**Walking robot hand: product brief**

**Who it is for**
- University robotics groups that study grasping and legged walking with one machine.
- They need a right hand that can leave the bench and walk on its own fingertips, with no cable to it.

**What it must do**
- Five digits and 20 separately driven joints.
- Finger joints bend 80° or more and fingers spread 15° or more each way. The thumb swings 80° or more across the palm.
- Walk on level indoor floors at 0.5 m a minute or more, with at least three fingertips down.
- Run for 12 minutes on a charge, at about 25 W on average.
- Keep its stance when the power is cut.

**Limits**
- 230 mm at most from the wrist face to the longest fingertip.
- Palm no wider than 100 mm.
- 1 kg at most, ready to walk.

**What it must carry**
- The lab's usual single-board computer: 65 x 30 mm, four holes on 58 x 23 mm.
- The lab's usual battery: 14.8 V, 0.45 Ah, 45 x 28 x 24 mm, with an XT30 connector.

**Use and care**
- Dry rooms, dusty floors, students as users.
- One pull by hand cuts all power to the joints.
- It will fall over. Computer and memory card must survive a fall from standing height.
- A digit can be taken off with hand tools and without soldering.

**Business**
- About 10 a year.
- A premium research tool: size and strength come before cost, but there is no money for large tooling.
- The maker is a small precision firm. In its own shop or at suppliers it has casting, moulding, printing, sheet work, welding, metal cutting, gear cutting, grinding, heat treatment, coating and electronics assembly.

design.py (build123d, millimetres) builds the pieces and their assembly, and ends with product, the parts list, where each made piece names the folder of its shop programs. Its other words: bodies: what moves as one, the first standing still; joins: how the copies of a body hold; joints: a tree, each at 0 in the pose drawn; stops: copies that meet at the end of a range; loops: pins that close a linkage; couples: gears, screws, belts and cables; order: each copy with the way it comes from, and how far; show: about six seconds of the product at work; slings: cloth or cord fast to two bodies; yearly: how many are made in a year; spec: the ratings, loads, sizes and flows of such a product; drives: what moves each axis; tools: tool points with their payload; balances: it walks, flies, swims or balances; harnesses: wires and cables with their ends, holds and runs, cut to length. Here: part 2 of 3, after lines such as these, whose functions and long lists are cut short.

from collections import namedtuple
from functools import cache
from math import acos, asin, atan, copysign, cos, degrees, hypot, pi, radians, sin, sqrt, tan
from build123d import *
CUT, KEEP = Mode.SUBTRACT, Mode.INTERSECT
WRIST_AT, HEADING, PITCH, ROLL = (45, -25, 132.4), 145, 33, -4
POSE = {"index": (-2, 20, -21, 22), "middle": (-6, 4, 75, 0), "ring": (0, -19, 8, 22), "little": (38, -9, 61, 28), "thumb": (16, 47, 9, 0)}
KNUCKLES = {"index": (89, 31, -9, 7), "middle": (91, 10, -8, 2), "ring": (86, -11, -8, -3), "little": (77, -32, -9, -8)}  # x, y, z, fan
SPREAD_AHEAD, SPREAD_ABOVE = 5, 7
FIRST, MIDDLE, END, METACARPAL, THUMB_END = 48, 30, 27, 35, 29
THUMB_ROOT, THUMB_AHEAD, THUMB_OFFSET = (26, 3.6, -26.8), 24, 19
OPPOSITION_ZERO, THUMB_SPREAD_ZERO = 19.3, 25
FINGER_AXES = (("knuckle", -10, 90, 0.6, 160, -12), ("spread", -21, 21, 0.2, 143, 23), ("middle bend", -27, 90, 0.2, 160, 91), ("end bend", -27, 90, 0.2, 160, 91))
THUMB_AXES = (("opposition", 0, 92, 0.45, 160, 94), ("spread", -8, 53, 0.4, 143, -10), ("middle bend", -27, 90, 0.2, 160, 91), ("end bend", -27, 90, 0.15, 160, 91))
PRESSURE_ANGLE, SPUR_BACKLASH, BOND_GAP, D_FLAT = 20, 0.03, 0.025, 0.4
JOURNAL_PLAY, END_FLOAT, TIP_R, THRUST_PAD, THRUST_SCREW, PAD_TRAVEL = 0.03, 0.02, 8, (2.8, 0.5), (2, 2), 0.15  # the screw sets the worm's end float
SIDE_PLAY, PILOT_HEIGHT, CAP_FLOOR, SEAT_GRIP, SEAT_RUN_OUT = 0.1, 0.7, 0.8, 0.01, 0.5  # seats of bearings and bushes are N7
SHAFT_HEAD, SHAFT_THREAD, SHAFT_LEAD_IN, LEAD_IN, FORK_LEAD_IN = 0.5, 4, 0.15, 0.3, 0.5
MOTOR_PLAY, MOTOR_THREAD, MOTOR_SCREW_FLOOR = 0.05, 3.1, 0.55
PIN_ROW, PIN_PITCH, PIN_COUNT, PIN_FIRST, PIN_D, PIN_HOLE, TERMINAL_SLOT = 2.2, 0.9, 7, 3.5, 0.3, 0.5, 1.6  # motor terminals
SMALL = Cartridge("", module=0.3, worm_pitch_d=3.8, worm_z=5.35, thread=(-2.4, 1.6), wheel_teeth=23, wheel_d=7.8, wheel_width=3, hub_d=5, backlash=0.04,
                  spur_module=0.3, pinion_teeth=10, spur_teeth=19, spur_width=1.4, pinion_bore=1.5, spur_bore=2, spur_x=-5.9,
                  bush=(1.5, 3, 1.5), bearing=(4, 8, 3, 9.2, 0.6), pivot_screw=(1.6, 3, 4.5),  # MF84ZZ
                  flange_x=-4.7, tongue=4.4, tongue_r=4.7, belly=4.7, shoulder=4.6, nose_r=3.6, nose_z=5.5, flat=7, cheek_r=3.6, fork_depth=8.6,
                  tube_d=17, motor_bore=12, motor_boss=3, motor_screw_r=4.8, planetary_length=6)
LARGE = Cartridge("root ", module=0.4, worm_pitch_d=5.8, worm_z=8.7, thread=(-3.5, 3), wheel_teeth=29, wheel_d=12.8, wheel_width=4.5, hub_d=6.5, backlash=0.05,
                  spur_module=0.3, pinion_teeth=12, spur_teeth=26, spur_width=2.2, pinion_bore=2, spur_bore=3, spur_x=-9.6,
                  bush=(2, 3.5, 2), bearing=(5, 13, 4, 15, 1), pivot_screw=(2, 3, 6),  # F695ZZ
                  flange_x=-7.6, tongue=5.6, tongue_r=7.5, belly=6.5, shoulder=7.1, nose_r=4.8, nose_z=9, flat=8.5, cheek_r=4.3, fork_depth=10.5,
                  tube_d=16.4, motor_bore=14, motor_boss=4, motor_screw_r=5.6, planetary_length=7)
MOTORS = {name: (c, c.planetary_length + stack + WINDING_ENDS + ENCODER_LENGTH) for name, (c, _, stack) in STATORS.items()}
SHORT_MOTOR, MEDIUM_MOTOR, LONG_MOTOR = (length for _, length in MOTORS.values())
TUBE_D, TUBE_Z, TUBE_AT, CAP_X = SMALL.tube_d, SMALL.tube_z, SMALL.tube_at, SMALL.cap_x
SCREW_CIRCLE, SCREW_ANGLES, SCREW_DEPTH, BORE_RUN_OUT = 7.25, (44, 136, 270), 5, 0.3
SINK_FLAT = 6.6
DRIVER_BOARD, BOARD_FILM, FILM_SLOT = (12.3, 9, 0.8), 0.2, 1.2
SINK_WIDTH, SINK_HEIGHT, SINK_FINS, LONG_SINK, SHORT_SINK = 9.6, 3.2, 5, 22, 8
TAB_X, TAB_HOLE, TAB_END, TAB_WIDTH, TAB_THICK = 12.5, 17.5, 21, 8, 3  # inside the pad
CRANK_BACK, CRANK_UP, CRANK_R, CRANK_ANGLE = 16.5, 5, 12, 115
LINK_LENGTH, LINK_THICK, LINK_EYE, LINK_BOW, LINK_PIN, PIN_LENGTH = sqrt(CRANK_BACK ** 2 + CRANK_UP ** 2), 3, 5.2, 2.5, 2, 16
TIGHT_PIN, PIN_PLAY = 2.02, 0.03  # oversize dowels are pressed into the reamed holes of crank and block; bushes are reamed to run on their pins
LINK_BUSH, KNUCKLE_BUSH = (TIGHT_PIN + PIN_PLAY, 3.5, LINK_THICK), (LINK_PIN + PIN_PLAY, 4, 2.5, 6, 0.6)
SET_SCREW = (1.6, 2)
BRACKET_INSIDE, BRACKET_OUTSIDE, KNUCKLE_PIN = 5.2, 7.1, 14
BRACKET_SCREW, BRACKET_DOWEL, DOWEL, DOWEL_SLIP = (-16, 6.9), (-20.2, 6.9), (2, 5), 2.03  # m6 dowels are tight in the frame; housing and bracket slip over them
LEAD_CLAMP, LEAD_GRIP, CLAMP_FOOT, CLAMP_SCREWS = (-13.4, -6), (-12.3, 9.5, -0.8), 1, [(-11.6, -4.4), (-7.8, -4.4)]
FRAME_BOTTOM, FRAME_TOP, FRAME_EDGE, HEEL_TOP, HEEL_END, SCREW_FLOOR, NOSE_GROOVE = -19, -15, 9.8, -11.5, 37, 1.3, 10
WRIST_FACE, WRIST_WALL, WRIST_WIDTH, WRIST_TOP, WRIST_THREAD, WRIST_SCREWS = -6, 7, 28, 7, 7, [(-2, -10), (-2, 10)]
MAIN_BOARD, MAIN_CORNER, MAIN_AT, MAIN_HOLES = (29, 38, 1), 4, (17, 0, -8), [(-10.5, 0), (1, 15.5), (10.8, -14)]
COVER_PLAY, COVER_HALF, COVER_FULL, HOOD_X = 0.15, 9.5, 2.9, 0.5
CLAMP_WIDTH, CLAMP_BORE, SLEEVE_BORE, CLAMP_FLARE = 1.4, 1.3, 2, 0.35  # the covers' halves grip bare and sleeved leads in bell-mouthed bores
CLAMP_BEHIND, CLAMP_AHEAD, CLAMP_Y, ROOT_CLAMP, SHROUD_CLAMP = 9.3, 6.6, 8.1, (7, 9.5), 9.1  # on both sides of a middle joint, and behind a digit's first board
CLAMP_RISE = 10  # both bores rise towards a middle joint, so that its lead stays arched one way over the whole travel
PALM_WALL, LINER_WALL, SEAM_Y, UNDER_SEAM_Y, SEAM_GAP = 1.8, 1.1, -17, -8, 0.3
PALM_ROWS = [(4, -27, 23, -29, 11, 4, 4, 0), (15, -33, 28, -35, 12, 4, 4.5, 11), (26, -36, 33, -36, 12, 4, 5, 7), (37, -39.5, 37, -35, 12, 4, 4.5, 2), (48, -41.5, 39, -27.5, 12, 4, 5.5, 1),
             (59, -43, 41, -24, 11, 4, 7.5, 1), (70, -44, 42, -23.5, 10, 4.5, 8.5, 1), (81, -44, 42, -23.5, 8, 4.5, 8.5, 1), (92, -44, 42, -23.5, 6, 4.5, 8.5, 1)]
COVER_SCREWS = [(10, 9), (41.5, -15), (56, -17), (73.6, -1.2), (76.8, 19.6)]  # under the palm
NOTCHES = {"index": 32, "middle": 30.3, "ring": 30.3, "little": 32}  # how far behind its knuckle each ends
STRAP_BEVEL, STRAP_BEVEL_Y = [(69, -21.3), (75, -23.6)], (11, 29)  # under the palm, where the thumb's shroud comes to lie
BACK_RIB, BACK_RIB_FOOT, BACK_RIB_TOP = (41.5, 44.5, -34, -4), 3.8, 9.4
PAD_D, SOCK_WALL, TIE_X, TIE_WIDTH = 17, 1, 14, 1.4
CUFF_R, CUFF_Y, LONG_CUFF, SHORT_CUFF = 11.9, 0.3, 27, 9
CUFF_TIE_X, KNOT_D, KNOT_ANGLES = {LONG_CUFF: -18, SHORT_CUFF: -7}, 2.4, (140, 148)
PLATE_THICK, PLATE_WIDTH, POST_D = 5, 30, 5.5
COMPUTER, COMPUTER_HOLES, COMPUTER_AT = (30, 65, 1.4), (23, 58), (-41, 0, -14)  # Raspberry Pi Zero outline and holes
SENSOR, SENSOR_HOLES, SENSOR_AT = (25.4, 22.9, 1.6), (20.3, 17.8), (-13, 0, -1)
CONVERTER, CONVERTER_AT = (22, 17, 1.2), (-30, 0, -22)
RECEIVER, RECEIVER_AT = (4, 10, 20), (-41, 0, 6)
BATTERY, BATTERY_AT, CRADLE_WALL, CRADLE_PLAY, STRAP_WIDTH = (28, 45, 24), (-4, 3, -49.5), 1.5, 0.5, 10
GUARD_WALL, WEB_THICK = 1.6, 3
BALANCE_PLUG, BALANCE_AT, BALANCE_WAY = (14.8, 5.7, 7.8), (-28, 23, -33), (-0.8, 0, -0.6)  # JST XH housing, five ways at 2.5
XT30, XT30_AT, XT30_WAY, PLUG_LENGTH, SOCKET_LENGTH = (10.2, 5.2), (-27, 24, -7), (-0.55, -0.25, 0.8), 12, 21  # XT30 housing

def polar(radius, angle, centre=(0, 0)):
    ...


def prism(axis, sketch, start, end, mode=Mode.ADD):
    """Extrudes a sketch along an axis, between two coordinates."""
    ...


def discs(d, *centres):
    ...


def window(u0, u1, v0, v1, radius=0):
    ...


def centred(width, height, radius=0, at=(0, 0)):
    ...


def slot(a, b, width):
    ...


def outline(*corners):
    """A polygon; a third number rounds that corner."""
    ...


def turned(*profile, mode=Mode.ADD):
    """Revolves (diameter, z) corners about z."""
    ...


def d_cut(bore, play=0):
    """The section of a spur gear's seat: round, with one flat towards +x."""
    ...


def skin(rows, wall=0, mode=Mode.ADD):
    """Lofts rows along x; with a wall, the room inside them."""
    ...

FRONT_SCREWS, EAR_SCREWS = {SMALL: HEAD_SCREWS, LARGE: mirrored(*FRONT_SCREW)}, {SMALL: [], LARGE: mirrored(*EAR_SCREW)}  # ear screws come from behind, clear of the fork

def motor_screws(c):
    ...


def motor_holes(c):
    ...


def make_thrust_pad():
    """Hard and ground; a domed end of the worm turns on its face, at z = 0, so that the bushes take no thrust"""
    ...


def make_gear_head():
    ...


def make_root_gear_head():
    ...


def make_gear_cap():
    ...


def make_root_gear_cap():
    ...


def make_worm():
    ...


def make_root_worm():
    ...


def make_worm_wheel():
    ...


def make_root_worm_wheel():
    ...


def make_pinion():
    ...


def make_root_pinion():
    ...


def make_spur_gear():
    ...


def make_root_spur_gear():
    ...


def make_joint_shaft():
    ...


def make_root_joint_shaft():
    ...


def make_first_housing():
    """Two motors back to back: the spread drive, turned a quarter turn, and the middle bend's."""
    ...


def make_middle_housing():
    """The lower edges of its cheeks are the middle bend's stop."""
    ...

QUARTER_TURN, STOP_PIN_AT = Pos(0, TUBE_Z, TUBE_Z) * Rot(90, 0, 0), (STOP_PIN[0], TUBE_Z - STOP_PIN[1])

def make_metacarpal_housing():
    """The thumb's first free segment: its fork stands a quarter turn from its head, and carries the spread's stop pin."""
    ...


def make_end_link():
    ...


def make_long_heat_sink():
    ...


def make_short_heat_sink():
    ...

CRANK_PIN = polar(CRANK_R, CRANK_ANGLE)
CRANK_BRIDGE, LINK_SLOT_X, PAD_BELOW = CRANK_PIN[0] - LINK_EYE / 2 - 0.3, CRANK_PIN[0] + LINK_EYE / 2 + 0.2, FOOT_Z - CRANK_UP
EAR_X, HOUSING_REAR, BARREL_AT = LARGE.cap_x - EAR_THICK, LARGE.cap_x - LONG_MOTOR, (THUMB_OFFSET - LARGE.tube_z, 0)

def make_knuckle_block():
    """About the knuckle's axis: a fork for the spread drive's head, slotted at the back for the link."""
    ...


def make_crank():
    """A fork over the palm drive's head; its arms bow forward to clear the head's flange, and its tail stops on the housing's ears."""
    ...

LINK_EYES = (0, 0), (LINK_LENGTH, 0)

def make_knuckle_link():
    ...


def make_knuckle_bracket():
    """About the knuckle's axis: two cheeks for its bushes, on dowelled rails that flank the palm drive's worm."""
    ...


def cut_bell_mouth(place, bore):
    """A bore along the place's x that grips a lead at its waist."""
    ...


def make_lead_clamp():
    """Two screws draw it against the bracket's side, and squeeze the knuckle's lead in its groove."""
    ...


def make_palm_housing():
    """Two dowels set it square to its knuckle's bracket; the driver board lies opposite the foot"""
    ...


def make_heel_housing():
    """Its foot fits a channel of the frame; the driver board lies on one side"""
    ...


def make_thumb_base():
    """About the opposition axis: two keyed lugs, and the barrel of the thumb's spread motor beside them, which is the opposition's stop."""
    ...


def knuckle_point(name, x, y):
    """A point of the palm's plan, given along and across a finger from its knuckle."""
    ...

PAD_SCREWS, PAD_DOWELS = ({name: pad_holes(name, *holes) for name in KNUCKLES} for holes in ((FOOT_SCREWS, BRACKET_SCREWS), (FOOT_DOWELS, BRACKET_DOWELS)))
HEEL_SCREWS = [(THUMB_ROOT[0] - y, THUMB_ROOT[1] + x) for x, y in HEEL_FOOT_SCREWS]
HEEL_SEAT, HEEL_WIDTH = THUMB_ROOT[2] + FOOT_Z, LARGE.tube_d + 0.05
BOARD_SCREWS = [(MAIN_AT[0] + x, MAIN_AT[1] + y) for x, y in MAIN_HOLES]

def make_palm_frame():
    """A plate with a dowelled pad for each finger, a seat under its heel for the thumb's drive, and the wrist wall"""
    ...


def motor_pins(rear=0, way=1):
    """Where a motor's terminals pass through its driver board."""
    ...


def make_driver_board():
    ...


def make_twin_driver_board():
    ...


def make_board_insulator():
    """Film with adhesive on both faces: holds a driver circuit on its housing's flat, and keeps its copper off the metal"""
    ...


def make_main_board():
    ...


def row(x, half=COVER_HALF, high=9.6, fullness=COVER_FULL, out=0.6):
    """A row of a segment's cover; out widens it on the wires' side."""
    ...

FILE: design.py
HEAD_ROOM, SINK_SLOT = 2 * (SCREW_CIRCLE + 1.5 + COVER_PLAY), SINK_WIDTH / 2 + 0.3


def head_room():
    """Round a gear head's nose and the heads of its screws."""
    return discs(HEAD_ROOM, TUBE_AT) & centred(2 * SCREW_CIRCLE + 1, 2 * TUBE_D)


def cut_segment_room(length, sink=0):
    """Hollows a cover for its housing, board and wires, and mitres its front for the next joint's travel."""
    prism("x", discs(TUBE_D + 2 * COVER_PLAY, TUBE_AT) + outline((0, -4.2), (8.4, -4.2), (9, -2.8), (9, 4.8), (8.4, 6.2), (0, 6.2)), -10, length, CUT)
    prism("x", head_room(), length + SMALL.flange_x - 0.3, length, CUT)
    prism("y", outline((length - 13, -12), (length - 1.2, -0.2), (length - 1.2, 3), (length - 3.5, 13), (length + 5, 13), (length + 5, -12)), -TUBE_D, TUBE_D, CUT)
    prism("z", window(length + (CAP_X - sink if sink else SMALL.flange_x) - 0.6, length + 5, -SINK_SLOT, SINK_SLOT, 1), TUBE_Z, TUBE_D, CUT)


def add_lead_clamp(x, y=CLAMP_Y, inner=SMALL.flat + COVER_PLAY, bore=CLAMP_BORE, rise=0):
    """A rib in each half of the cover; the two close on the lead."""
    prism("x", window(inner, y + 1.4, -2, 2) - window(0, y, -0.3, 0.3), x - CLAMP_WIDTH / 2, x + CLAMP_WIDTH / 2)
    cut_bell_mouth(Pos(x, y, 0) * Rot(0, -rise, 0), bore)


@cache
def first_cover():
    with BuildPart() as cover:
        skin([row(3, 9.8, 10.2, 3.2, 1.6), row(10, 9.8, 10.2, 3.2, 1.6), row(17, high=9.8, out=1.1), *[row(x) for x in (24, 31, 39, FIRST - 1)]])
        cut_segment_room(FIRST, LONG_SINK)
        prism("x", discs(HEAD_ROOM, TUBE_AT), 0, 0.3 - SMALL.flange_x, CUT)
        prism("z", outline((0, 0), (0, 10.5), (9, 10.5), (17, 9), (17, 0)), TUBE_Z - 3.4, TUBE_Z + 3.4, CUT)  # the wires ride over the spread drive's head
        add_lead_clamp(FIRST - CLAMP_BEHIND, rise=CLAMP_RISE)
        add_lead_clamp(*ROOT_CLAMP, TUBE_D / 2 + COVER_PLAY, SLEEVE_BORE)
    return cover.part


@cache
def middle_cover():
    """A tongue on its back covers the nose of the head before it, and slides into the slot of that head's cover."""
    rows, half = [row(HOOD_X, high=9.9), row(MIDDLE - 1, high=9.5)], SINK_SLOT - 0.3
    with BuildPart() as hood:
        skin(rows)
        prism("z", window(HOOD_X, 2 * CLAMP_AHEAD, -half, half, 2), TUBE_Z + 5, TUBE_D, KEEP)
    with BuildPart() as cover:
        skin(rows)
        prism("y", outline((12.5, -12), (1.2, -0.7), (1.2, 3), (3.5, 13), (-5, 13), (-5, -12)), -TUBE_D, TUBE_D, CUT)
        add(hood.part)
        cut_segment_room(MIDDLE, SHORT_SINK)
        prism("x", head_room(), 0, SMALL.nose_x, CUT)
        add_lead_clamp(CLAMP_AHEAD, rise=-CLAMP_RISE)
    return cover.part


SHROUD_ROWS = [(-3, -12, 15, -9, 11, 2.6), (2, -17, 19, -11, 13, 2.6), (7, -19, 20, -11, 13, 2.6), (12, -18, 18, -11, 13, 2.5), (17, -16, 16, -10, 12, 2.5),
               (22, -13, 13, -9.5, 11.5, 2.5), (28, -11, 11, -9, 11, 2.7), (34, -10, 10.5, -9, 11, 2.9)]


@cache
def thumb_shroud():
    with BuildPart() as hollow:
        skin([(-4, *SHROUD_ROWS[0][1:]), *SHROUD_ROWS[1:5]], 1.5)
        prism("y", centred(CLAMP_WIDTH, 2 * TUBE_D, at=(SHROUD_CLAMP, 0)), CLAMP_Y, 25, CUT)  # leaves a bulkhead for the clamp
    with BuildPart() as shroud:
        skin(SHROUD_ROWS)
        add(hollow.part, mode=CUT)
        cut_segment_room(METACARPAL)
        add_lead_clamp(SHROUD_CLAMP)
        add_lead_clamp(METACARPAL - CLAMP_BEHIND, rise=CLAMP_RISE)
        prism("z", outline((-8, -16), (-0.6, -16), (-0.6, -7, 2), (8, -6), (8, 3), (4.5, 25), (-8, 25)), TUBE_Z - 9, TUBE_Z + 9, CUT)  # the thumb base swings here
    return shroud.part


def shell(cover, side):
    """The half of a cover on the back (1) or the palm's side (-1); they part at the height of the pivots."""
    with BuildPart() as half:
        add(cover)
        split(bisect_by=Plane.XY, keep=Keep.TOP if side > 0 else Keep.BOTTOM)
    return half.part


def make_first_back_cover():
    return shell(first_cover(), 1)


def make_first_under_cover():
    return shell(first_cover(), -1)


def make_middle_back_cover():
    return shell(middle_cover(), 1)


def make_middle_under_cover():
    return shell(middle_cover(), -1)


def make_outer_shroud():
    return shell(thumb_shroud(), 1)


def make_inner_shroud():
    return shell(thumb_shroud(), -1)


def soft_pad(reach):
    """Along z from its mouth; it is pushed over the end link's tab."""
    length = reach - TAB_X
    with BuildPart() as pad:
        turned((0, 0), (PAD_D, 0), (PAD_D - 1, length, PAD_D / 2 - 1), (0, length))
        prism("z", centred(TAB_THICK, TAB_WIDTH), 0, TAB_END - TAB_X, CUT)
    return pad.part


def make_finger_pad():
    return soft_pad(END)


def make_thumb_pad():
    return soft_pad(THUMB_END)


PALM_ROOM = [(PALM_ROWS[0][0] - 0.5, *PALM_ROWS[0][1:]), *PALM_ROWS[1:]]


def make_thenar_liner():
    """Closes the two scallops from inside."""
    with BuildPart() as liner:
        prism("y", outline((6, -4), (30, -2), (33, 4), (50, 6.5), (58, 4), (68, 0), (68, -10), (50, -11.5), (35, -15), (24, -20), (18, -26.5), (14, -26.5), (6, -18)), 17, 50)
        skin(PALM_ROOM, PALM_WALL, KEEP)
        skin(PALM_ROOM, PALM_WALL + LINER_WALL, CUT)
    return liner.part


@cache
def palm_cover():
    """Both palm covers as one shell."""
    with BuildPart() as cover:
        skin(PALM_ROWS)
        skin(PALM_ROOM, PALM_WALL, CUT)
        prism("y", outline((67, -18), (66, 0, 9), (50, 5, 12), (34, 1, 8), (37, -20)) + outline((26, -5, 1), (12, -6, 8), (7.5, -16, 2), (17, -25, 1)), 18, 50, CUT)  # two scallops
        edge = [knuckle_point(name, x, y) for name, x, y in (("little", -16, -20), ("little", -10, 6), ("ring", -9, 0), ("middle", -9, 0), ("index", -11, 0), ("index", -15, 20))]
        prism("z", outline(*edge, (100, 55), (100, -55)), -40, 20, CUT)
        teeth = [knuckle_point(name, x, y) for name in reversed(KNUCKLES) for x, y in ((3.4 - NOTCHES[name], -8.9), (-NOTCHES[name], -4.2), (-NOTCHES[name], 4.2), (3.4 - NOTCHES[name], 8.9))]
        prism("z", outline(knuckle_point("little", 30, -12), *teeth, knuckle_point("index", 30, 12)), -8, 20, CUT)  # notches round the cranks
        prism("z", outline((0, -5), (0, 5), (10, 3, 1), (10, -3, 1)), 0, 20, CUT)  # the lamp shows here
        prism("y", outline((13.5, -50), (13.5, -29), (21, -31, 2), (35, -18, 6), (50, -14, 10), (66, -12, 3), (70, -24), (70, -50)), -11, 60, CUT)  # opening for the thumb
        prism("z", window(13.5, 45, -11, 31, 2), -50, -26, CUT)
    with BuildPart() as bosses:
        prism("z", discs(7, *COVER_SCREWS), -40, FRAME_BOTTOM)
        prism("x", outline((0, -40), (0, FRAME_BOTTOM - SEAM_GAP), (45, FRAME_BOTTOM - SEAM_GAP), (45, -40)), 70, 73.5)  # stiffens the strap under the knuckles
        skin(PALM_ROWS, PALM_WALL / 3, KEEP)
    with BuildPart() as whole:
        add([cover.part, bosses.part])
        prism("y", outline(*STRAP_BEVEL, (STRAP_BEVEL[0][0], -40)), *STRAP_BEVEL_Y, CUT)
        prism("z", discs(2.4, *COVER_SCREWS), -40, FRAME_BOTTOM, CUT)
        prism("z", discs(4.4, *COVER_SCREWS), -40, FRAME_BOTTOM - SCREW_FLOOR, CUT)
    return whole.part


def palm_half(side):
    """The seam runs along the back between the ring and little fingers, with one tab."""
    seam = [(0, SEAM_Y + 5), (38, SEAM_Y), (41, SEAM_Y + 4), (47, SEAM_Y + 4), (50, SEAM_Y - 1), (53, SEAM_Y - 4), (100, SEAM_Y - 9)]
    back = outline(*[(x, y + side * SEAM_GAP / 2) for x, y in seam], (100, side * 60), (0, side * 60))
    under = outline((0, UNDER_SEAM_Y + side * SEAM_GAP / 2), (100, UNDER_SEAM_Y + side * SEAM_GAP / 2), (100, side * 60), (0, side * 60))
    whole = palm_cover()
    with BuildPart() as half:
        prism("z", back, -5, 20)
        prism("z", under, -50, -5)
        add(whole, mode=KEEP)
    return half.part


def make_thumb_side_cover():
    return palm_half(1)


def make_little_side_cover():
    half = palm_half(-1)
    with BuildPart() as rib:  # stiffens the back, and reaches under the seam to carry the other cover's edge
        prism("z", window(*BACK_RIB), BACK_RIB_FOOT, 20)
        skin(PALM_ROWS, PALM_WALL / 3, KEEP)
        prism("z", window(0, 100, SEAM_Y - 2, 0), BACK_RIB_TOP, 20, CUT)
    with BuildPart() as cover:
        add([half, rib.part])
    return cover.part


# ---- Wrist module

def corners(size, at=(0, 0)):
    return [(at[0] + i * size[0] / 2, at[1] + j * size[1] / 2) for i in (-1, 1) for j in (-1, 1)]


COMPUTER_SCREWS = corners(COMPUTER_HOLES, COMPUTER_AT[1:])
SENSOR_SCREWS = corners(SENSOR_HOLES, SENSOR_AT[1:])[::3]


def cradle_section(grow=0):
    """Round the cradle's back and sides, and the pack's bare underside."""
    (x, _, z), half, rise, wall = BATTERY_AT, BATTERY[0] / 2, BATTERY[2] / 2, CRADLE_WALL + CRADLE_PLAY + grow
    return window(x - half - wall, x + half + wall, z - rise - grow, z + rise + CRADLE_WALL + grow, 5 + wall)


def make_carrier():
    """Hooks over the wrist wall; posts for the computer, a deck for the converter, a cradle for the pack."""
    back, (pack_x, pack_y, pack_z), half = WRIST_FACE - PLATE_THICK, BATTERY_AT, BATTERY[1] / 2 + CRADLE_PLAY
    (post_y, post_z), deck = COMPUTER_SCREWS[2], CONVERTER_AT[2] - CONVERTER[1] / 2
    web = outline((back, FRAME_BOTTOM), (-28, deck + 3), (-28, deck - 6), (-35, post_z + 1), (-35, post_z - 2), (-20, pack_z - 6), (back, pack_z - 6))
    with BuildPart() as carrier:
        prism("x", window(-PLATE_WIDTH / 2, PLATE_WIDTH / 2, pack_z, COMPUTER_AT[2] + COMPUTER[1] / 2, 3), back, WRIST_FACE)
        prism("x", window(-8, 8, WRIST_TOP + PLATE_THICK, 30, 2), back, WRIST_FACE, CUT)
        prism("z", window(back, 3, -PLATE_WIDTH / 2, PLATE_WIDTH / 2, 2), WRIST_TOP, WRIST_TOP + PLATE_THICK)
        prism("z", discs(3.4, *WRIST_SCREWS), WRIST_TOP, 20, CUT)
        prism("x", discs(POST_D, *COMPUTER_SCREWS), COMPUTER_AT[0], back)
        prism("x", discs(5, *corners(SENSOR_HOLES, SENSOR_AT[1:])), SENSOR_AT[0], back)
        prism("x", centred(*CONVERTER[:2], 1, CONVERTER_AT[1:]), CONVERTER_AT[0], back)
        prism("x", centred(PLATE_WIDTH, CONVERTER[1] - 3, at=CONVERTER_AT[1:]), CONVERTER_AT[0] + 1.5, back, CUT)
        for y in (-post_y, post_y):  # two webs and a bulkhead lead a fall on the guard into the plate, past the pack
            prism("y", web, y - WEB_THICK / 2, y + WEB_THICK / 2)
        prism("y", window(-26, -24, post_z - 5, deck + 1), -post_y, post_y)
        prism("y", cradle_section() & centred(2 * BATTERY[0], BATTERY[2], at=(pack_x, pack_z + 6)), pack_y - half - CRADLE_WALL, pack_y + half + CRADLE_WALL)
        prism("y", centred(BATTERY[0] + 2 * CRADLE_PLAY, 2 * BATTERY[2], 5, (pack_x, pack_z - BATTERY[2] / 2)), pack_y - half, pack_y + half, CUT)
        prism("y", cradle_section(1.5) - cradle_section(), pack_y - STRAP_WIDTH / 2 - 1, pack_y + STRAP_WIDTH / 2 + 1, CUT)  # the strap's way
        prism("y", slot((pack_x - 6, pack_z + 2), (pack_x - 6, pack_z - 20), 8), pack_y, 40, CUT)  # the pack's lead
        prism("x", discs(1.7, *COMPUTER_SCREWS), COMPUTER_AT[0], COMPUTER_AT[0] + 10, CUT)
        prism("x", discs(1.7, *SENSOR_SCREWS), SENSOR_AT[0], WRIST_FACE, CUT)
    return carrier.part


def make_card_guard():
    """A bumper over the computer's lower end and its memory card, under the two lower screws."""
    width, length, thick = COMPUTER
    holes = corners(COMPUTER_HOLES)[::2]
    with BuildPart() as guard:
        prism("x", window(-width / 2 - 1, width / 2 + 1, -length / 2 - 7, -length / 2 + 6.3), -thick - 4, 7)
        fillet(guard.edges().group_by(Axis.Z)[0] + guard.edges().filter_by(Axis.Z), 3)
        prism("x", window(-width, width, -length / 2 - 0.3, 0), -thick, 10, CUT)
        prism("x", window(-4.5, 8.5, -length / 2 - 3, 0), -thick - 1.8, -thick, CUT)
        prism("x", discs(2.6, *holes), -10, 0, CUT)
        for y, z in holes:
            prism("x", slot((y, z), (y + copysign(8, y), z + 8), 4.8), -10, -thick - GUARD_WALL, CUT)
    return guard.part

# ---- Bought parts

def gear_motor(c, length):  # a unit that is built to order for this hand round a small outrunner's stator
    """About its own axis from the front face: output bearing in its boss, one planetary stage, outrunner and encoder, with seven terminals in a row."""
    pins, boss = [(x, -y) for x, y in motor_pins(-length)], c.pilot_x - c.cap_x
    with BuildPart() as motor:
        prism("x", discs(c.motor_bore - MOTOR_PLAY), -length, 0)
        chamfer(motor.edges().group_by(Axis.X)[0], LEAD_IN)
        prism("x", discs(c.motor_boss - 0.03), 0, boss)  # carries the shaft right up to the pinion
        prism("x", discs(c.pinion_bore + 0.02), -1, boss, CUT)
        prism("x", discs(1.6, *motor_holes(c)), -MOTOR_THREAD, 0, CUT)
        prism("y", slot(pins[0], pins[-1], 1.2), 3.5, c.board_flat)
        prism("y", discs(PIN_D, *pins), c.board_flat, c.board_flat + BOARD_FILM + 1)
    return motor.part


def motor_shaft(c):
    with BuildPart() as shaft:
        prism("z", discs(c.pinion_bore - BOND_GAP), c.cap_x - 1 - c.spur_x, 0)
        prism("z", d_cut(c.pinion_bore, BOND_GAP), 0, c.spur_width)
    return shaft.part


def bearing(bore, outside, width, flange_d=0, flange_width=0):
    with BuildPart() as ring:
        prism("z", discs(outside), 0, width)
        if flange_d:
            prism("z", discs(flange_d), 0, flange_width)
        prism("z", discs(bore), 0, width, CUT)
    return ring.part


def screw(d, length, head_d, head_h, key, crown=0.15):
    with BuildPart() as bolt:
        turned((0, -length), (0.75 * d, -length), (d, 0.12 * d - length), (d, 0), (head_d, 0), (head_d, head_h, crown), (0, head_h))
        with BuildSketch(Plane.XY.offset(head_h)):
            RegularPolygon(key / 2, 6, major_radius=False)
        extrude(amount=-0.55 * head_h, mode=CUT)
    return bolt.part


def set_screw(d, length, key=0.7):
    with BuildPart() as bolt:
        turned((0, -length), (0.75 * d, -length), (d, 0.12 * d - length), (d, 0), (0, 0))
        with BuildSketch():
            RegularPolygon(key / 2, 6, major_radius=False)
        extrude(amount=-d / 2, mode=CUT)
    return bolt.part


def dowel(d, length):
    with BuildPart() as pin:
        prism("z", discs(d), 0, length)
        chamfer(pin.edges().filter_by(GeomType.CIRCLE), d / 10)
    return pin.part


def tip_cover(cuff, bend, reach=END):
    """A finger of coated knit, pulled over the pad and the end joint; cuff is its length behind that joint."""
    tip = Rot(0, bend, 0)
    stations = [(Pos(x, CUFF_Y, 0), CUFF_R) for x in range(-cuff, -6, 6)] + [(Pos(0, CUFF_Y, 0) * Rot(0, bend / 2, 0), CUFF_R - 0.2), (tip * Pos(7, 0, 0), 10.7), (tip * Pos(TIE_X - TIE_WIDTH / 2, 0, 0), PAD_D / 2 + SOCK_WALL)]
    ties = [Pos(CUFF_TIE_X[cuff], CUFF_Y, TUBE_Z) * Rot(0, 90, 0) * make_cuff_tie()]
    if reach == END:  # the thumb's is tied at the cuff only
        ties.append(tip * Pos(TIE_X, 0, TUBE_Z) * Rot(0, 90, 0) * make_tip_tie())
    with BuildPart() as sock:
        for wall, mode in ((0, Mode.ADD), (SOCK_WALL, CUT)):
            loft([place * (Plane.YZ * discs(2 * (r - wall), TUBE_AT)) for place, r in stations], mode=mode)
            r = PAD_D / 2 + SOCK_WALL - wall
            end = tip * Pos(0, 0, TUBE_Z)
            revolve(end * outline((TIE_X - TIE_WIDTH / 2, 0), (TIE_X - TIE_WIDTH / 2, r), (reach + SOCK_WALL - wall, r - 0.5, r - 1), (reach + SOCK_WALL - wall, 0)), Axis.X.located(end), mode=mode)
        prism("y", outline((-MIDDLE, 14), (11.5 - MIDDLE, -14), (-MIDDLE, -14)), -TUBE_D, TUBE_D, CUT)  # it rides up under the middle joint
        add(ties, mode=CUT)
    return sock.part


def make_tip_tie():
    with BuildPart() as tie:
        prism("z", discs(PAD_D + 2 * SOCK_WALL + 0.6) - discs(PAD_D + 0.3), -TIE_WIDTH, 0)
    return tie.part


def make_cuff_tie():
    with BuildPart() as tie:
        prism("z", discs(2 * CUFF_R + 1) + discs(KNOT_D, *[polar(CUFF_R + 0.8, angle) for angle in KNOT_ANGLES]) - discs(2 * CUFF_R - 1), -TIE_WIDTH, 0)
    return tie.part


def make_computer():
    """Raspberry Pi Zero outline: 65 x 30, four 2.75 holes on 58 x 23; its parts face -x."""
    width, length, thick = COMPUTER
    parts = [(-15.5, -10, 17.7, 25.3, 2.8), (-15.5, -10, 5.1, 12.7, 2.8), (-15.5, -8, -25.7, -14.5, 3.3), (-8.5, 8.5, 28.5, 32.5, 1.3),  # two USB, HDMI, camera
             (-6, 9, -13, 2, 1.2), (-5, 7, 6, 18, 1.6), (-4, 8, -31, -19.5, 1.4)]  # processor, radio, card slot
    with BuildPart() as board:
        prism("x", centred(width, length, 3) - discs(2.75, *corners(COMPUTER_HOLES)), -thick, 0)
        for *plan, height in parts:
            prism("x", window(*plan), -thick - height, -thick)
    return board.part


def make_inertial_board():
    width, length, thick = SENSOR
    with BuildPart() as board:
        prism("x", centred(width, length, 2.5) - discs(2.5, *corners(SENSOR_HOLES)), -thick, 0)
        prism("x", centred(5.2, 3.8), -thick - 1.1, -thick)
        prism("x", window(width / 2 - 4.3, width / 2, -3, 3), -thick - 2.9, -thick)
    return board.part


def make_converter():
    width, length, thick = CONVERTER
    with BuildPart() as board:
        prism("x", centred(width, length), -thick, 0)
        prism("x", centred(7, 7, 1, (-3, 3)), -thick - 3, -thick)
        prism("x", centred(5, 4, at=(3, -4)), -thick - 1.5, -thick)
        prism("x", window(width / 2 - 7, width / 2, 0.3, 7.7), -thick - 6, -thick)  # JST XH inlet
    return board.part


def make_battery():
    with BuildPart() as pack:
        prism("y", centred(BATTERY[0], BATTERY[2], 5), -BATTERY[1] / 2, BATTERY[1] / 2)
    return pack.part


def make_battery_strap():
    with BuildPart() as strap:
        prism("y", cradle_section(0.8) - cradle_section(), BATTERY_AT[1] - STRAP_WIDTH / 2, BATTERY_AT[1] + STRAP_WIDTH / 2)
    return strap.part


def make_receiver():
    """A board in shrink tube, with its aerial across the end."""
    thick, width, length = RECEIVER
    with BuildPart() as receiver:
        prism("z", window(0, thick, -width / 2, width / 2, 1), 0, length)
        prism("y", window(2, 11, length - 5, length + 1, 1.5), -5, 9)
    return receiver.part


def xt30_section(grow=0):
    """XT30 housing: 10.2 x 5.2, keyed by its round end."""
    w, h = XT30[0] / 2 + grow, XT30[1] / 2 + grow
    return outline((-w, -h, 0.4), (w, -h, h - 0.2), (w, h, h - 0.2), (-w, h, 0.4))


def make_power_plug():
    with BuildPart() as plug:
        prism("z", xt30_section(1), 0, PLUG_LENGTH)
        prism("z", xt30_section(-0.6), 0, 5, CUT)
    return plug.part


def make_balance_plug():
    """Along -z from the face that its wires leave."""
    width, thick, length = BALANCE_PLUG
    with BuildPart() as plug:
        prism("z", centred(width, thick), -1, 0)
        prism("z", centred(width - 1.6, thick - 1.6), -length, 0)
        for way in range(-2, 3):
            prism("z", centred(1, 1, at=(2.5 * way, 0)), -length, -3, CUT)
    return plug.part


def make_socket_boot():
    with BuildPart() as boot:
        prism("z", xt30_section(0.4) - xt30_section(-0.01), -SOCKET_LENGTH - 7, 2 - SOCKET_LENGTH)
    return boot.part


def make_power_socket():
    with BuildPart() as socket:
        prism("z", xt30_section(), -SOCKET_LENGTH, 0)
        prism("z", xt30_section(-0.59), 0, 5)
    return socket.part


# ---- Where everything stands

HAND = Pos(*WRIST_AT) * Rot(0, 0, HEADING) * Rot(0, PITCH, 0) * Rot(ROLL, 0, 0)
FINGERS, DIGITS = list(KNUCKLES), list(POSE)
ALONG_X, ALONG_Y, BACKWARD, DOWNWARD = Rot(0, 90, 0), Rot(-90, 0, 0), Rot(0, -90, 0), Rot(180, 0, 0)  # where a piece's z comes to lie

# at: the drive's frame; angle: its wheel's, about that frame's y; sense: that angle per degree of its joint; clock: the motor's turn in its bore
Drive = namedtuple("Drive", "name at angle sense clock motor carrier driven")
ROOTS = {name: HAND * Pos(x, y, z) * Rot(0, 0, fan) for name, (x, y, z, fan) in KNUCKLES.items()}
BLOCKS, CRANKS, LINKS, FIRSTS, MIDDLES, ENDS, DRIVES = {}, {}, {}, {}, {}, {}, []
for digit, (q1, q2, q3, q4) in POSE.items():
    if digit in KNUCKLES:
        crank_axis = ROOTS[digit] * Pos(-CRANK_BACK, 0, CRANK_UP)
        BLOCKS[digit], CRANKS[digit] = ROOTS[digit] * Rot(0, q1, 0), crank_axis * Rot(0, q1, 0)
        LINKS[digit] = CRANKS[digit] * Pos(CRANK_PIN[0], 0, CRANK_PIN[1]) * Rot(0, degrees(asin(CRANK_UP / LINK_LENGTH)) - q1, 0)
        spread = BLOCKS[digit] * Pos(SPREAD_AHEAD, 0, SPREAD_ABOVE) * Rot(0, 0, q2)
        FIRSTS[digit] = spread * Pos(0, TUBE_Z, 0)
        DRIVES += [Drive(f"{digit} knuckle", crank_axis * DOWNWARD, -q1, -1, -90, "Long motor", "palm", f"{digit} crank"),
                   Drive(f"{digit} spread", spread * Pos(0, 0, TUBE_Z) * Rot(0, 0, 180) * Rot(90, 0, 0), -q2, -1, 90, "Medium motor", f"{digit} first", f"{digit} root")]
    else:
        opposition = HAND * Pos(*THUMB_ROOT)
        THUMB_BASE = opposition * Rot(-OPPOSITION_ZERO - q1, 0, 0)
        spread = THUMB_BASE * Pos(THUMB_AHEAD, THUMB_OFFSET, 0) * Rot(90, 0, 0)
        FIRSTS[digit] = spread * Rot(0, THUMB_SPREAD_ZERO + q2, 0) * QUARTER_TURN.inverse()
        DRIVES += [Drive("thumb opposition", opposition * Rot(0, 0, 90), OPPOSITION_ZERO + q1, 1, 180, "Long motor", "palm", "thumb root"),
                   Drive("thumb spread", spread, THUMB_SPREAD_ZERO + q2, 1, 0, "Long motor", "thumb root", "thumb first")]
    bend = FIRSTS[digit] * Pos(FIRST if digit in KNUCKLES else METACARPAL, 0, 0)
    MIDDLES[digit] = bend * Rot(0, q3, 0)
    ENDS[digit] = MIDDLES[digit] * Pos(MIDDLE, 0, 0) * Rot(0, q4, 0)
    DRIVES += [Drive(f"{digit} middle bend", bend, q3, 1, 0, "Medium motor", f"{digit} first", f"{digit} second"),
               Drive(f"{digit} end bend", MIDDLES[digit] * Pos(MIDDLE, 0, 0), q4, 1, 0, "Short motor", f"{digit} second", f"{digit} tip")]

PLACES, BODIES, NAMED = {}, {"palm": []}, {}


def stand(piece, owner, body, *places):
    """Notes copies of a piece: where they stand, what they move with, and the drive or digit that they belong to."""
    for place in places:
        PLACES.setdefault(piece, []).append(place)
        copy = f"{piece}-{len(PLACES[piece])}"
        BODIES.setdefault(body, []).append(copy)
        NAMED.setdefault((piece, owner), []).append(copy)


def one(piece, owner):
    return NAMED[piece, owner][0]


def motor_frame(drive):
    c, _ = MOTORS[drive.motor]
    return drive.at * Pos(c.cap_x, 0, c.tube_z) * Rot(drive.clock, 0, 0)


def board_frame(drive):
    c, length = MOTORS[drive.motor]
    return motor_frame(drive) * Pos(SHORT_MOTOR / 2 - length, c.board_flat + BOARD_FILM, 0) * ALONG_Y


for d in DRIVES:
    c, _ = MOTORS[d.motor]
    spin, wheel, worm_axis = c.wheel_teeth * d.angle, d.at * Rot(0, d.angle, 0) * ALONG_Y, d.at * Pos(0, 0, c.worm_z) * ALONG_X
    rotor = d.at * Pos(c.spur_x, 0, c.tube_z) * ALONG_X * Rot(0, 0, 180 + (180 + spin * c.spur_teeth) / c.pinion_teeth)
    stand(c.name("Gear head"), d.name, d.carrier, d.at)
    stand(c.name("Gear cap"), d.name, d.carrier, d.at)
    stand("Head screw", d.name, d.carrier, *[d.at * Pos(c.flange_x, y, z) * ALONG_X for y, z in FRONT_SCREWS[c]])
    stand("Head screw", f"{d.name} ears", d.carrier, *[d.at * Pos(EAR_X, y, z) * BACKWARD for y, z in EAR_SCREWS[c]])
    stand(d.motor, d.name, d.carrier, motor_frame(d))
    stand(f"{d.motor} shaft", d.name, f"{d.name} rotor", rotor)
    stand(c.name("Pinion"), d.name, f"{d.name} rotor", rotor)
    stand(c.name("Spur gear"), d.name, f"{d.name} worm", worm_axis * Pos(0, 0, c.spur_x) * Rot(0, 0, -spin))
    stand(c.name("Worm"), d.name, f"{d.name} worm", worm_axis * Rot(0, 0, -spin))
    stand(c.name("Worm bearing"), d.name, d.carrier, *[worm_axis * Pos(0, 0, x) for x in (c.pilot_x - c.bush[2], c.seat_x)])
    stand("Thrust pad", d.name, d.carrier, worm_axis * Pos(0, 0, c.rear_pad_x) * DOWNWARD, worm_axis * Pos(0, 0, c.front_pad_x))
    stand("Thrust screw", d.name, d.carrier, worm_axis * Pos(0, 0, c.nose_x))
    stand("Motor screw", d.name, d.carrier, *[d.at * Pos(c.cap_x + MOTOR_SCREW_FLOOR, y, z) * ALONG_X for y, z in motor_screws(c)])
    stand("Board insulator", d.name, d.carrier, board_frame(d))
    stand(c.name("Joint bearing"), d.name, d.carrier, *[d.at * Rot(side * 90, 0, 0) * Pos(0, 0, SIDE_PLAY - c.cheek) for side in (1, -1)])
    stand(c.name("Worm wheel"), d.name, d.driven, wheel)
    stand(c.name("Joint shaft"), d.name, d.driven, wheel)
    stand(c.name("Pivot screw"), d.name, d.driven, wheel * Pos(0, 0, -c.flat) * DOWNWARD)
    if d.carrier not in [f"{finger} first" for finger in FINGERS]:
        stand("Driver board", d.name, d.carrier, board_frame(d))

DRIVE = {d.name: d for d in DRIVES}
for digit in FINGERS:
    root, pad = ROOTS[digit], KNUCKLES[digit][2] - PAD_BELOW
    stand("Palm housing", digit, "palm", DRIVE[f"{digit} knuckle"].at)
    stand("Knuckle bracket", digit, "palm", root)
    stand("Knuckle bearing", digit, "palm", *[root * Rot(-side * 90, 0, 0) * Pos(0, 0, BRACKET_INSIDE - KNUCKLE_BUSH[4]) for side in (1, -1)])
    stand("Lead clamp", digit, "palm", root)
    stand("Clamp screw", digit, "palm", *[root * Pos(x, LARGE.flat + CLAMP_FOOT, z) * ALONG_Y for x, z in CLAMP_SCREWS])
    stand("Frame screw", digit, "palm", *[HAND * Pos(x, y, pad - SCREW_FLOOR) * DOWNWARD for x, y in PAD_SCREWS[digit]])
    stand("Dowel", digit, "palm", *[HAND * Pos(x, y, pad - DOWEL[1] / 2) for x, y in PAD_DOWELS[digit]])
    stand("Crank", digit, f"{digit} crank", CRANKS[digit])
    stand("Crank pin", digit, f"{digit} crank", LINKS[digit] * ALONG_Y * Pos(0, 0, -PIN_LENGTH / 2))
    stand("Knuckle link", digit, f"{digit} link", LINKS[digit] * ALONG_Y)
    stand("Link bush", digit, f"{digit} link", *[LINKS[digit] * ALONG_Y * Pos(*eye, -LINK_THICK / 2) for eye in LINK_EYES])
    stand("Knuckle block", digit, f"{digit} root", BLOCKS[digit])
    stand("Knuckle pin", digit, f"{digit} root", BLOCKS[digit] * ALONG_Y * Pos(0, 0, -KNUCKLE_PIN / 2))
    stand("Set screw", digit, f"{digit} root", BLOCKS[digit] * Pos(-LINK_PIN / 2 - SET_SCREW[1], 0, 0) * BACKWARD)
    stand("Link pin", digit, f"{digit} root", LINKS[digit] * Pos(LINK_LENGTH, -4, 0) * ALONG_Y)
    for piece in ("First housing", "First back cover", "First under cover"):
        stand(piece, digit, f"{digit} first", FIRSTS[digit])
    stand("Twin driver board", digit, f"{digit} first", FIRSTS[digit] * Pos(FIRST / 2, SMALL.board_flat + BOARD_FILM, TUBE_Z) * ALONG_Y)
    stand("Long heat sink", digit, f"{digit} first", FIRSTS[digit] * Pos(FIRST + CAP_X, 0, TUBE_Z + SINK_FLAT))

PADS = {digit: "Finger pad" for digit in FINGERS} | {"thumb": "Thumb pad"}
SOCKS = {digit: (f"{digit.title()} tip cover", LONG_CUFF if digit in ("index", "middle") else SHORT_CUFF) for digit in DIGITS}
for digit in DIGITS:
    for piece in ("Middle housing", "Middle back cover", "Middle under cover"):
        stand(piece, digit, f"{digit} second", MIDDLES[digit])
    stand("Short heat sink", digit, f"{digit} second", MIDDLES[digit] * Pos(MIDDLE + CAP_X, 0, TUBE_Z + SINK_FLAT))
    stand("End link", digit, f"{digit} tip", ENDS[digit])
    stand(PADS[digit], digit, f"{digit} tip", ENDS[digit] * Pos(TAB_X, 0, TUBE_Z) * ALONG_X)
    stand(SOCKS[digit][0], digit, f"{digit} second", MIDDLES[digit] * Pos(MIDDLE, 0, 0))
    stand("Cuff tie", digit, f"{digit} second", MIDDLES[digit] * Pos(MIDDLE + CUFF_TIE_X[SOCKS[digit][1]], CUFF_Y, TUBE_Z) * ALONG_X)
    if digit in FINGERS:
        stand("Tip tie", digit, f"{digit} tip", ENDS[digit] * Pos(TIE_X, 0, TUBE_Z) * ALONG_X)

stand("Heel housing", "thumb", "palm", DRIVE["thumb opposition"].at)
stand("Thumb base", "thumb", "thumb root", THUMB_BASE)
for piece in ("Metacarpal housing", "Outer shroud", "Inner shroud"):
    stand(piece, "thumb", "thumb first", FIRSTS["thumb"])
stand("Stop pin", "thumb", "thumb first", FIRSTS["thumb"] * Pos(*STOP_PIN_AT, TUBE_Z - PIN_LENGTH / 2))
stand("Frame screw", "thumb", "palm", *[HAND * Pos(x, y, HEEL_SEAT + SCREW_FLOOR) for x, y in HEEL_SCREWS])
stand("Frame screw", "board", "palm", *[HAND * Pos(x, y, MAIN_AT[2] + MAIN_BOARD[2]) for x, y in BOARD_SCREWS])
stand("Frame screw", "covers", "palm", *[HAND * Pos(x, y, FRAME_BOTTOM - SCREW_FLOOR) * DOWNWARD for x, y in COVER_SCREWS])
stand("Sensor screw", "module", "palm", *[HAND * Pos(SENSOR_AT[0] - SENSOR[2], y, z) * BACKWARD for y, z in SENSOR_SCREWS])
stand("Computer screw", "module", "palm", *[HAND * Pos(COMPUTER_AT[0] - COMPUTER[2] - GUARD_WALL * (z < COMPUTER_AT[2]), y, z) * BACKWARD for y, z in COMPUTER_SCREWS])
POWER_PLUG = HAND * Plane(XT30_AT, x_dir=Vector(XT30_WAY).cross(Vector(-0.6, 0.8, 0)), z_dir=XT30_WAY).location
BALANCE = HAND * Plane(BALANCE_AT, x_dir=(0, 1, 0), z_dir=BALANCE_WAY).location


def copies(piece, shape):
    return [place * shape for place in PLACES[piece]]


if __name__ == "__main__":
    assembly = Compound(children=[
        HAND * make_palm_frame(),  # Palm frame-1
        *copies("Gear head", make_gear_head()),  # Gear head
        *copies("Gear cap", make_gear_cap()),  # Gear cap
        *copies("Worm", make_worm()),  # Worm
        *copies("Worm wheel", make_worm_wheel()),  # Worm wheel
        *copies("Thrust pad", make_thrust_pad()),  # Thrust pad
        *copies("Pinion", make_pinion()),  # Pinion
        *copies("Spur gear", make_spur_gear()),  # Spur gear
        *copies("Joint shaft", make_joint_shaft()),  # Joint shaft
        *copies("Root gear head", make_root_gear_head()),  # Root gear head
        *copies("Root gear cap", make_root_gear_cap()),  # Root gear cap
        *copies("Root worm", make_root_worm()),  # Root worm
        *copies("Root worm wheel", make_root_worm_wheel()),  # Root worm wheel
        *copies("Root pinion", make_root_pinion()),  # Root pinion
        *copies("Root spur gear", make_root_spur_gear()),  # Root spur gear
        *copies("Root joint shaft", make_root_joint_shaft()),  # Root joint shaft
        *copies("Heel housing", make_heel_housing()),  # Heel housing
        *copies("Palm housing", make_palm_housing()),  # Palm housing
        *copies("Knuckle bracket", make_knuckle_bracket()),  # Knuckle bracket
        *copies("Lead clamp", make_lead_clamp()),  # Lead clamp
        *copies("Crank", make_crank()),  # Crank
        *copies("Knuckle link", make_knuckle_link()),  # Knuckle link
        *copies("Knuckle block", make_knuckle_block()),  # Knuckle block
        *copies("First housing", make_first_housing()),  # First housing
        *copies("Middle housing", make_middle_housing()),  # Middle housing
        *copies("End link", make_end_link()),  # End link
        *copies("Thumb base", make_thumb_base()),  # Thumb base
        *copies("Metacarpal housing", make_metacarpal_housing()),  # Metacarpal housing
        *copies("Driver board", make_driver_board()),  # Driver board
        *copies("Twin driver board", make_twin_driver_board()),  # Twin driver board
        *copies("Board insulator", make_board_insulator()),  # Board insulator
        *copies("Long heat sink", make_long_heat_sink()),  # Long heat sink
        *copies("Short heat sink", make_short_heat_sink()),  # Short heat sink
        *copies("First back cover", make_first_back_cover()),  # First back cover
        *copies("First under cover", make_first_under_cover()),  # First under cover
        *copies("Middle back cover", make_middle_back_cover()),  # Middle back cover
        *copies("Middle under cover", make_middle_under_cover()),  # Middle under cover
        *copies("Outer shroud", make_outer_shroud()),  # Outer shroud
        *copies("Inner shroud", make_inner_shroud()),  # Inner shroud
        *copies("Finger pad", make_finger_pad()),  # Finger pad
        *copies("Thumb pad", make_thumb_pad()),  # Thumb pad
        *copies("Short motor", gear_motor(SMALL, SHORT_MOTOR)),  # Short motor
        *copies("Short motor shaft", motor_shaft(SMALL)),  # Short motor shaft
        *copies("Medium motor", gear_motor(SMALL, MEDIUM_MOTOR)),  # Medium motor
        *copies("Medium motor shaft", motor_shaft(SMALL)),  # Medium motor shaft
        *copies("Long motor", gear_motor(LARGE, LONG_MOTOR)),  # Long motor
        *copies("Long motor shaft", motor_shaft(LARGE)),  # Long motor shaft
        *copies("Worm bearing", bearing(*SMALL.bush)),  # Worm bearing
        *copies("Root worm bearing", bearing(*LARGE.bush)),  # Root worm bearing
        *copies("Joint bearing", bearing(*SMALL.bearing)),  # Joint bearing
        *copies("Root joint bearing", bearing(*LARGE.bearing)),  # Root joint bearing
        *copies("Knuckle bearing", bearing(*KNUCKLE_BUSH)),  # Knuckle bearing
        *copies("Link bush", bearing(*LINK_BUSH)),  # Link bush
        *copies("Head screw", screw(1.6, 8, 3, 1.6, 1.5)),  # Head screw
        *copies("Motor screw", screw(1.6, 3, 3, 1.6, 1.5)),  # Motor screw
        *copies("Pivot screw", screw(*SMALL.pivot_screw, SHAFT_HEAD, 1.3)),  # Pivot screw
        *copies("Root pivot screw", screw(*LARGE.pivot_screw, SHAFT_HEAD, 1.3)),  # Root pivot screw
        *copies("Clamp screw", screw(1.6, 4, 3, 0.6, 1.3)),  # Clamp screw
        *copies("Thrust screw", set_screw(*THRUST_SCREW, 0.9)),  # Thrust screw
        *copies("Frame screw", screw(2, 4, 3.8, 2, 1.5)),  # Frame screw
        *copies("Sensor screw", screw(2.2, 6.5, 4.2, 1.8, 1.5, 0.8)),  # Sensor screw
        *copies("Computer screw", screw(2.2, 9.5, 4.2, 1.8, 1.5, 0.8)),  # Computer screw
        *copies("Set screw", set_screw(*SET_SCREW)),  # Set screw
        *copies("Knuckle pin", dowel(LINK_PIN, KNUCKLE_PIN)),  # Knuckle pin
        *copies("Crank pin", dowel(TIGHT_PIN, PIN_LENGTH)),  # Crank pin
        *copies("Link pin", dowel(TIGHT_PIN, 8)),  # Link pin
        *copies("Stop pin", dowel(TIGHT_PIN, PIN_LENGTH)),  # Stop pin
        *copies("Dowel", dowel(DOWEL[0] + SEAT_GRIP, DOWEL[1])),  # Dowel
        *copies("Tip tie", make_tip_tie()),  # Tip tie
        *copies("Cuff tie", make_cuff_tie()),  # Cuff tie
        *copies("Index tip cover", tip_cover(SOCKS["index"][1], POSE["index"][3])),  # Index tip cover
        *copies("Middle tip cover", tip_cover(SOCKS["middle"][1], POSE["middle"][3])),  # Middle tip cover
        *copies("Ring tip cover", tip_cover(SOCKS["ring"][1], POSE["ring"][3])),  # Ring tip cover
        *copies("Little tip cover", tip_cover(SOCKS["little"][1], POSE["little"][3])),  # Little tip cover
        *copies("Thumb tip cover", tip_cover(SOCKS["thumb"][1], POSE["thumb"][3], THUMB_END)),  # Thumb tip cover
        HAND * Pos(*MAIN_AT) * make_main_board(),  # Main board-1
        HAND * make_thumb_side_cover(),  # Thumb side cover-1
        HAND * make_little_side_cover(),  # Little side cover-1
        HAND * make_thenar_liner(),  # Thenar liner-1
        HAND * make_carrier(),  # Carrier-1
        *[HAND * Pos(x, y, WRIST_TOP + PLATE_THICK) * screw(3, 10, 5.7, 1.65, 2, 1.4) for x, y in WRIST_SCREWS],  # Wrist screw
        HAND * Pos(*COMPUTER_AT) * make_computer(),  # Computer-1
        HAND * Pos(*SENSOR_AT) * make_inertial_board(),  # Inertial board-1
        HAND * Pos(*CONVERTER_AT) * make_converter(),  # Converter-1
        HAND * Pos(*BATTERY_AT) * make_battery(),  # Battery-1
        HAND * make_battery_strap(),  # Battery strap-1
        HAND * Pos(*COMPUTER_AT) * make_card_guard(),  # Card guard-1
        HAND * Pos(*RECEIVER_AT) * make_receiver(),  # Receiver-1
        POWER_PLUG * make_power_plug(),  # Power plug-1
        POWER_PLUG * make_power_socket(),  # Power socket-1
        POWER_PLUG * make_socket_boot(),  # Socket boot-1
        BALANCE * make_balance_plug(),  # Balance plug-1
    ])


# ---- Joints, joins and the order of assembly

def point(frame, x=0, y=0, z=0):
    return [round(v, 4) for v in (frame * Pos(x, y, z)).position]


def way(frame, x=0, y=0, z=0):
    return [round(v, 6) for v in (frame * Pos(x, y, z)).position - frame.position]


def put(what, frame, travel=20, **towards):
    return {"put": [what] if isinstance(what, str) else what, "from": way(frame, **towards), "travel": travel}


def group(name, first, *steps):
    return {"group": name, "steps": [{"put": [first]}, *steps]}


def hinge(name, on, moves, at, axis, **more):
    return {"name": name, "type": "hinge", "on": on, "moves": moves, "at": at, "axis": axis, **more}


# Fingers stand 21 apart, so they bend or spread out of each other's way before one runs through its whole range
ASIDE = {"index spread": {"middle middle bend": -60, "middle knuckle": 85}, "middle spread": {"index knuckle": 65, "ring spread": 19, "ring knuckle": 65},
         "ring spread": {"middle middle bend": -60, "middle knuckle": 70, "little knuckle": 30}, "little spread": {"ring spread": 21, "little knuckle": 30},
         "ring knuckle": {"ring spread": 19}, "little knuckle": {"ring spread": 19}}
# A drive counts its motor's turns, and writes the count to flash when the pack's voltage falls; the worm keeps the joint there until the next start.
# After assembly or a lost count, each joint in turn creeps against its stop at a tenth of its current, and is zeroed there.
# Gears, bushes and thrust pads run in synthetic worm gear grease, NLGI 2. At a friction of 0.10 a joint's rating takes at most three quarters of its motor's, at 0.16 all of it.
JOINTS, LOOPS, COUPLES, RATINGS, JOINS, STOPS = [], [], [], [], [], []

for digit in DIGITS:
    links = ["palm"] + [f"{digit} {link}" for link in ("root", "first", "second", "tip")]
    housings = [one(piece, digit) for piece in (("Palm housing", "First housing", "First housing") if digit in FINGERS else ("Heel housing", "Thumb base", "Metacarpal housing")) + ("Middle housing",)]
    forks = [one(piece, digit) for piece in (("Crank", "Knuckle block") if digit in FINGERS else ("Thumb base", "Metacarpal housing")) + ("Middle housing", "End link")]
    if digit in FINGERS:
        meeting = [[housings[0], forks[0]], [one("Gear head", f"{digit} spread"), forks[1]]]
    else:
        meeting = [[one("Root gear head", "thumb opposition"), forks[0]], [one("Root gear head", "thumb spread"), "Stop pin-1"]]
    meeting += [[one("Gear head", f"{digit} {bend}"), fork] for bend, fork in zip(("middle bend", "end bend"), forks[2:])]
    for k, (axis_name, low, high, torque, speed, stop) in enumerate(FINGER_AXES if digit in FINGERS else THUMB_AXES):
        d, angle = DRIVE[f"{digit} {axis_name}"], POSE[digit][k]
        (c, _), linked = MOTORS[d.motor], axis_name == "knuckle"
        frame = ROOTS[digit] if linked else d.at
        motor, shaft = one(d.motor, d.name), one(f"{d.motor} shaft", d.name)
        pinion, gear, screw_gear, wheel, pivot, cap, head = (one(c.name(piece), d.name) for piece in ("Pinion", "Spur gear", "Worm", "Worm wheel", "Joint shaft", "Gear cap", "Gear head"))
        JOINTS.append(hinge(d.name, links[k], links[k + 1], point(frame), way(frame, y=1), range=[min(low, stop) - angle, max(high, stop) - angle]))
        STOPS.append({"joint": d.name, "at": stop - angle, "between": meeting[k]})
        if d.name in ASIDE:
            JOINTS[-1]["after"] = ASIDE[d.name]
        if linked:
            JOINTS += [hinge(f"{digit} crank", "palm", f"{digit} crank", point(d.at), way(frame, y=1)),
                       hinge(f"{digit} link", f"{digit} crank", f"{digit} link", point(LINKS[digit]), way(frame, y=1))]
            LOOPS.append({"between": [f"{digit} link", f"{digit} root"], "at": point(LINKS[digit], LINK_LENGTH), "axis": way(frame, y=1)})
        JOINTS += [hinge(f"{d.name} {part}", d.carrier, f"{d.name} {part}", point(d.at, x, 0, z), way(d.at, x=1)) for part, x, z in (("worm", 0, c.worm_z), ("rotor", c.cap_x, c.tube_z))]
        COUPLES += [{"follows": f"{d.name} worm", "drive": f"{digit} crank" if linked else d.name, "ratio": -d.sense * c.wheel_teeth, "between": [screw_gear, wheel]},
                    {"follows": f"{d.name} rotor", "drive": f"{d.name} worm", "ratio": -c.spur_teeth / c.pinion_teeth, "between": [pinion, gear]}]
        RATINGS.append({"joint": d.name, "by": [motor, shaft], "rated": torque, "peak": 2 * torque, "speed": speed})  # the peak is an estimate, for seconds at low speed
        JOINS += [[pinion, shaft, "glue"], [gear, screw_gear, "glue"], [pivot, wheel, "press"], [pivot, forks[k], "press"]]
        JOINS += [[ring, seat, "press"] for ring, seat in zip(NAMED[c.name("Worm bearing"), d.name], (cap, head))]
        JOINS += [[ring, head, "press"] for ring in NAMED[c.name("Joint bearing"), d.name]]
        board, film = (NAMED.get(("Driver board", d.name)) or NAMED["Twin driver board", digit])[0], one("Board insulator", d.name)
        JOINS += [[board, motor, "solder"], [board, film, "glue"], [film, housings[k], "glue"]]
    bonded = [("Short heat sink", "Middle housing"), ("Middle back cover", "Middle housing"), ("Middle under cover", "Middle back cover"), (PADS[digit], "End link")]  # covers sit on dabs of silicone that peel for service
    if digit in FINGERS:
        bonded += [("Long heat sink", "First housing"), ("First back cover", "First housing"), ("First under cover", "First back cover")]
        JOINS += [[one(pin, digit), one(seat, digit), "press"] for pin, seat in (("Crank pin", "Crank"), ("Link pin", "Knuckle block"))]
        JOINS += [[pin, "Palm frame-1", "press"] for pin in NAMED["Dowel", digit]]
        JOINS += [[one("Tip tie", digit), one(piece, digit), "tie"] for piece in (SOCKS[digit][0], PADS[digit])]  # the band grips the pad through the knit
        JOINS += [[ring, one(seat, digit), "press"] for bush, seat in (("Knuckle bearing", "Knuckle bracket"), ("Link bush", "Knuckle link")) for ring in NAMED[bush, digit]]
    else:
        bonded += [("Outer shroud", "Metacarpal housing"), ("Inner shroud", "Outer shroud")]
    JOINS += [[one(a, digit), one(b, digit), "glue"] for a, b in bonded]
    JOINS.append([one("Cuff tie", digit), one(SOCKS[digit][0], digit), "tie"])
JOINS += [["Stop pin-1", "Metacarpal housing-1", "press"], ["Thenar liner-1", "Thumb side cover-1", "glue"], ["Battery strap-1", "Carrier-1", "tie"],
          ["Converter-1", "Carrier-1", "glue"], ["Receiver-1", "Computer-1", "glue"],  # insulating double-sided tape
          ["Power socket-1", "Power plug-1", "press"],  # gripped by its sprung contacts and pulled by hand; the pair hangs on its two leads
          ["Socket boot-1", "Power socket-1", "press"]]  # shrunk on
# Every screw in metal takes removable thread lock. A thrust screw is run in until the worm drags, and backed off a twentieth of a turn.
# Teeth, bushes and end float leave 1.2 degrees of backlash in a small cartridge and 0.8 in a large one.


def fit_cartridge(name):
    """Builds a cartridge aside, slides it into its housing and screws it fast. The worm is screwed into the wheel's throat; a slave pin keeps the wheel centred until the shaft pushes that out."""
    d = DRIVE[name]
    c, _ = MOTORS[d.motor]
    own = lambda piece: NAMED[c.name(piece), name]
    (rear, front), (rear_pad, front_pad), (left, right) = own("Worm bearing"), NAMED["Thrust pad", name], own("Joint bearing")
    aside = [group(f"{name} worm", *own("Worm"), put(own("Spur gear"), d.at, x=-1)),
             group(f"{name} head", *own("Gear head"), put(front_pad, d.at, x=-1), put(front, d.at, x=-1), put(right, d.at, y=-1), put(own("Worm wheel"), d.at, 12, y=1), put(left, d.at, y=1),
                   put(f"@{name} worm", d.at, x=-1) | {"lead": round(c.lead, 4), "at": point(d.at, z=c.worm_z)}),
             group(f"{name} cartridge", *own("Gear cap"), put(rear_pad, d.at, x=1), put(rear, d.at, x=1), put([one(d.motor, name), one(f"{d.motor} shaft", name)], d.at, x=-1),
                   put(NAMED["Motor screw", name], d.at, x=1), put(own("Pinion"), d.at, x=1), put(f"@{name} head", d.at, x=1), put(NAMED["Thrust screw", name], d.at, x=1))]
    screws = [put(NAMED["Head screw", owner], d.at, x=side) for owner, side in ((name, 1), (f"{name} ears", -1)) if ("Head screw", owner) in NAMED]
    return aside, [put(f"@{name} cartridge", d.at, 30, x=1), *screws, put(one("Board insulator", name), board_frame(d), z=1)]


def pin_joint(name):
    """The shaft is pressed in with the far cheek on the anvil and a shim behind each cheek; once these are drawn, the wheel's throat centres itself on the worm."""
    d = DRIVE[name]
    c, _ = MOTORS[d.motor]
    return [put(one(c.name("Joint shaft"), name), d.at, y=1), put(one(c.name("Pivot screw"), name), d.at, 6, y=-1)]


def segment(title, housing, board, names, *more):
    """A housing with its cartridges and its driver board, built aside."""
    fitted = [fit_cartridge(name) for name in names]
    steps = [step for _, some in fitted for step in some]
    return [step for aside, _ in fitted for step in aside] + [group(title, housing, *steps, put(board, board_frame(DRIVE[names[-1]]), z=1), *more)]


def dress(digit):
    """Covers, pad and tip cover go on once the digit is wired."""
    back, under = ("First back cover", "First under cover") if digit in FINGERS else ("Outer shroud", "Inner shroud")
    return [put(one(back, digit), FIRSTS[digit], 14, z=1), put(one(under, digit), FIRSTS[digit], 9, z=-1),
            {"put": NAMED["Middle under cover", digit], "path": [way(MIDDLES[digit], x=1, z=-4.1), way(MIDDLES[digit], x=7, z=-7)]},
            put(one("Middle back cover", digit), MIDDLES[digit], 11, z=1), put(one(PADS[digit], digit), ENDS[digit], 12, x=1), put(one(SOCKS[digit][0], digit), ENDS[digit], 50, x=1),
            {"put": NAMED["Cuff tie", digit] + NAMED.get(("Tip tie", digit), []), "in_place": "tied"}]
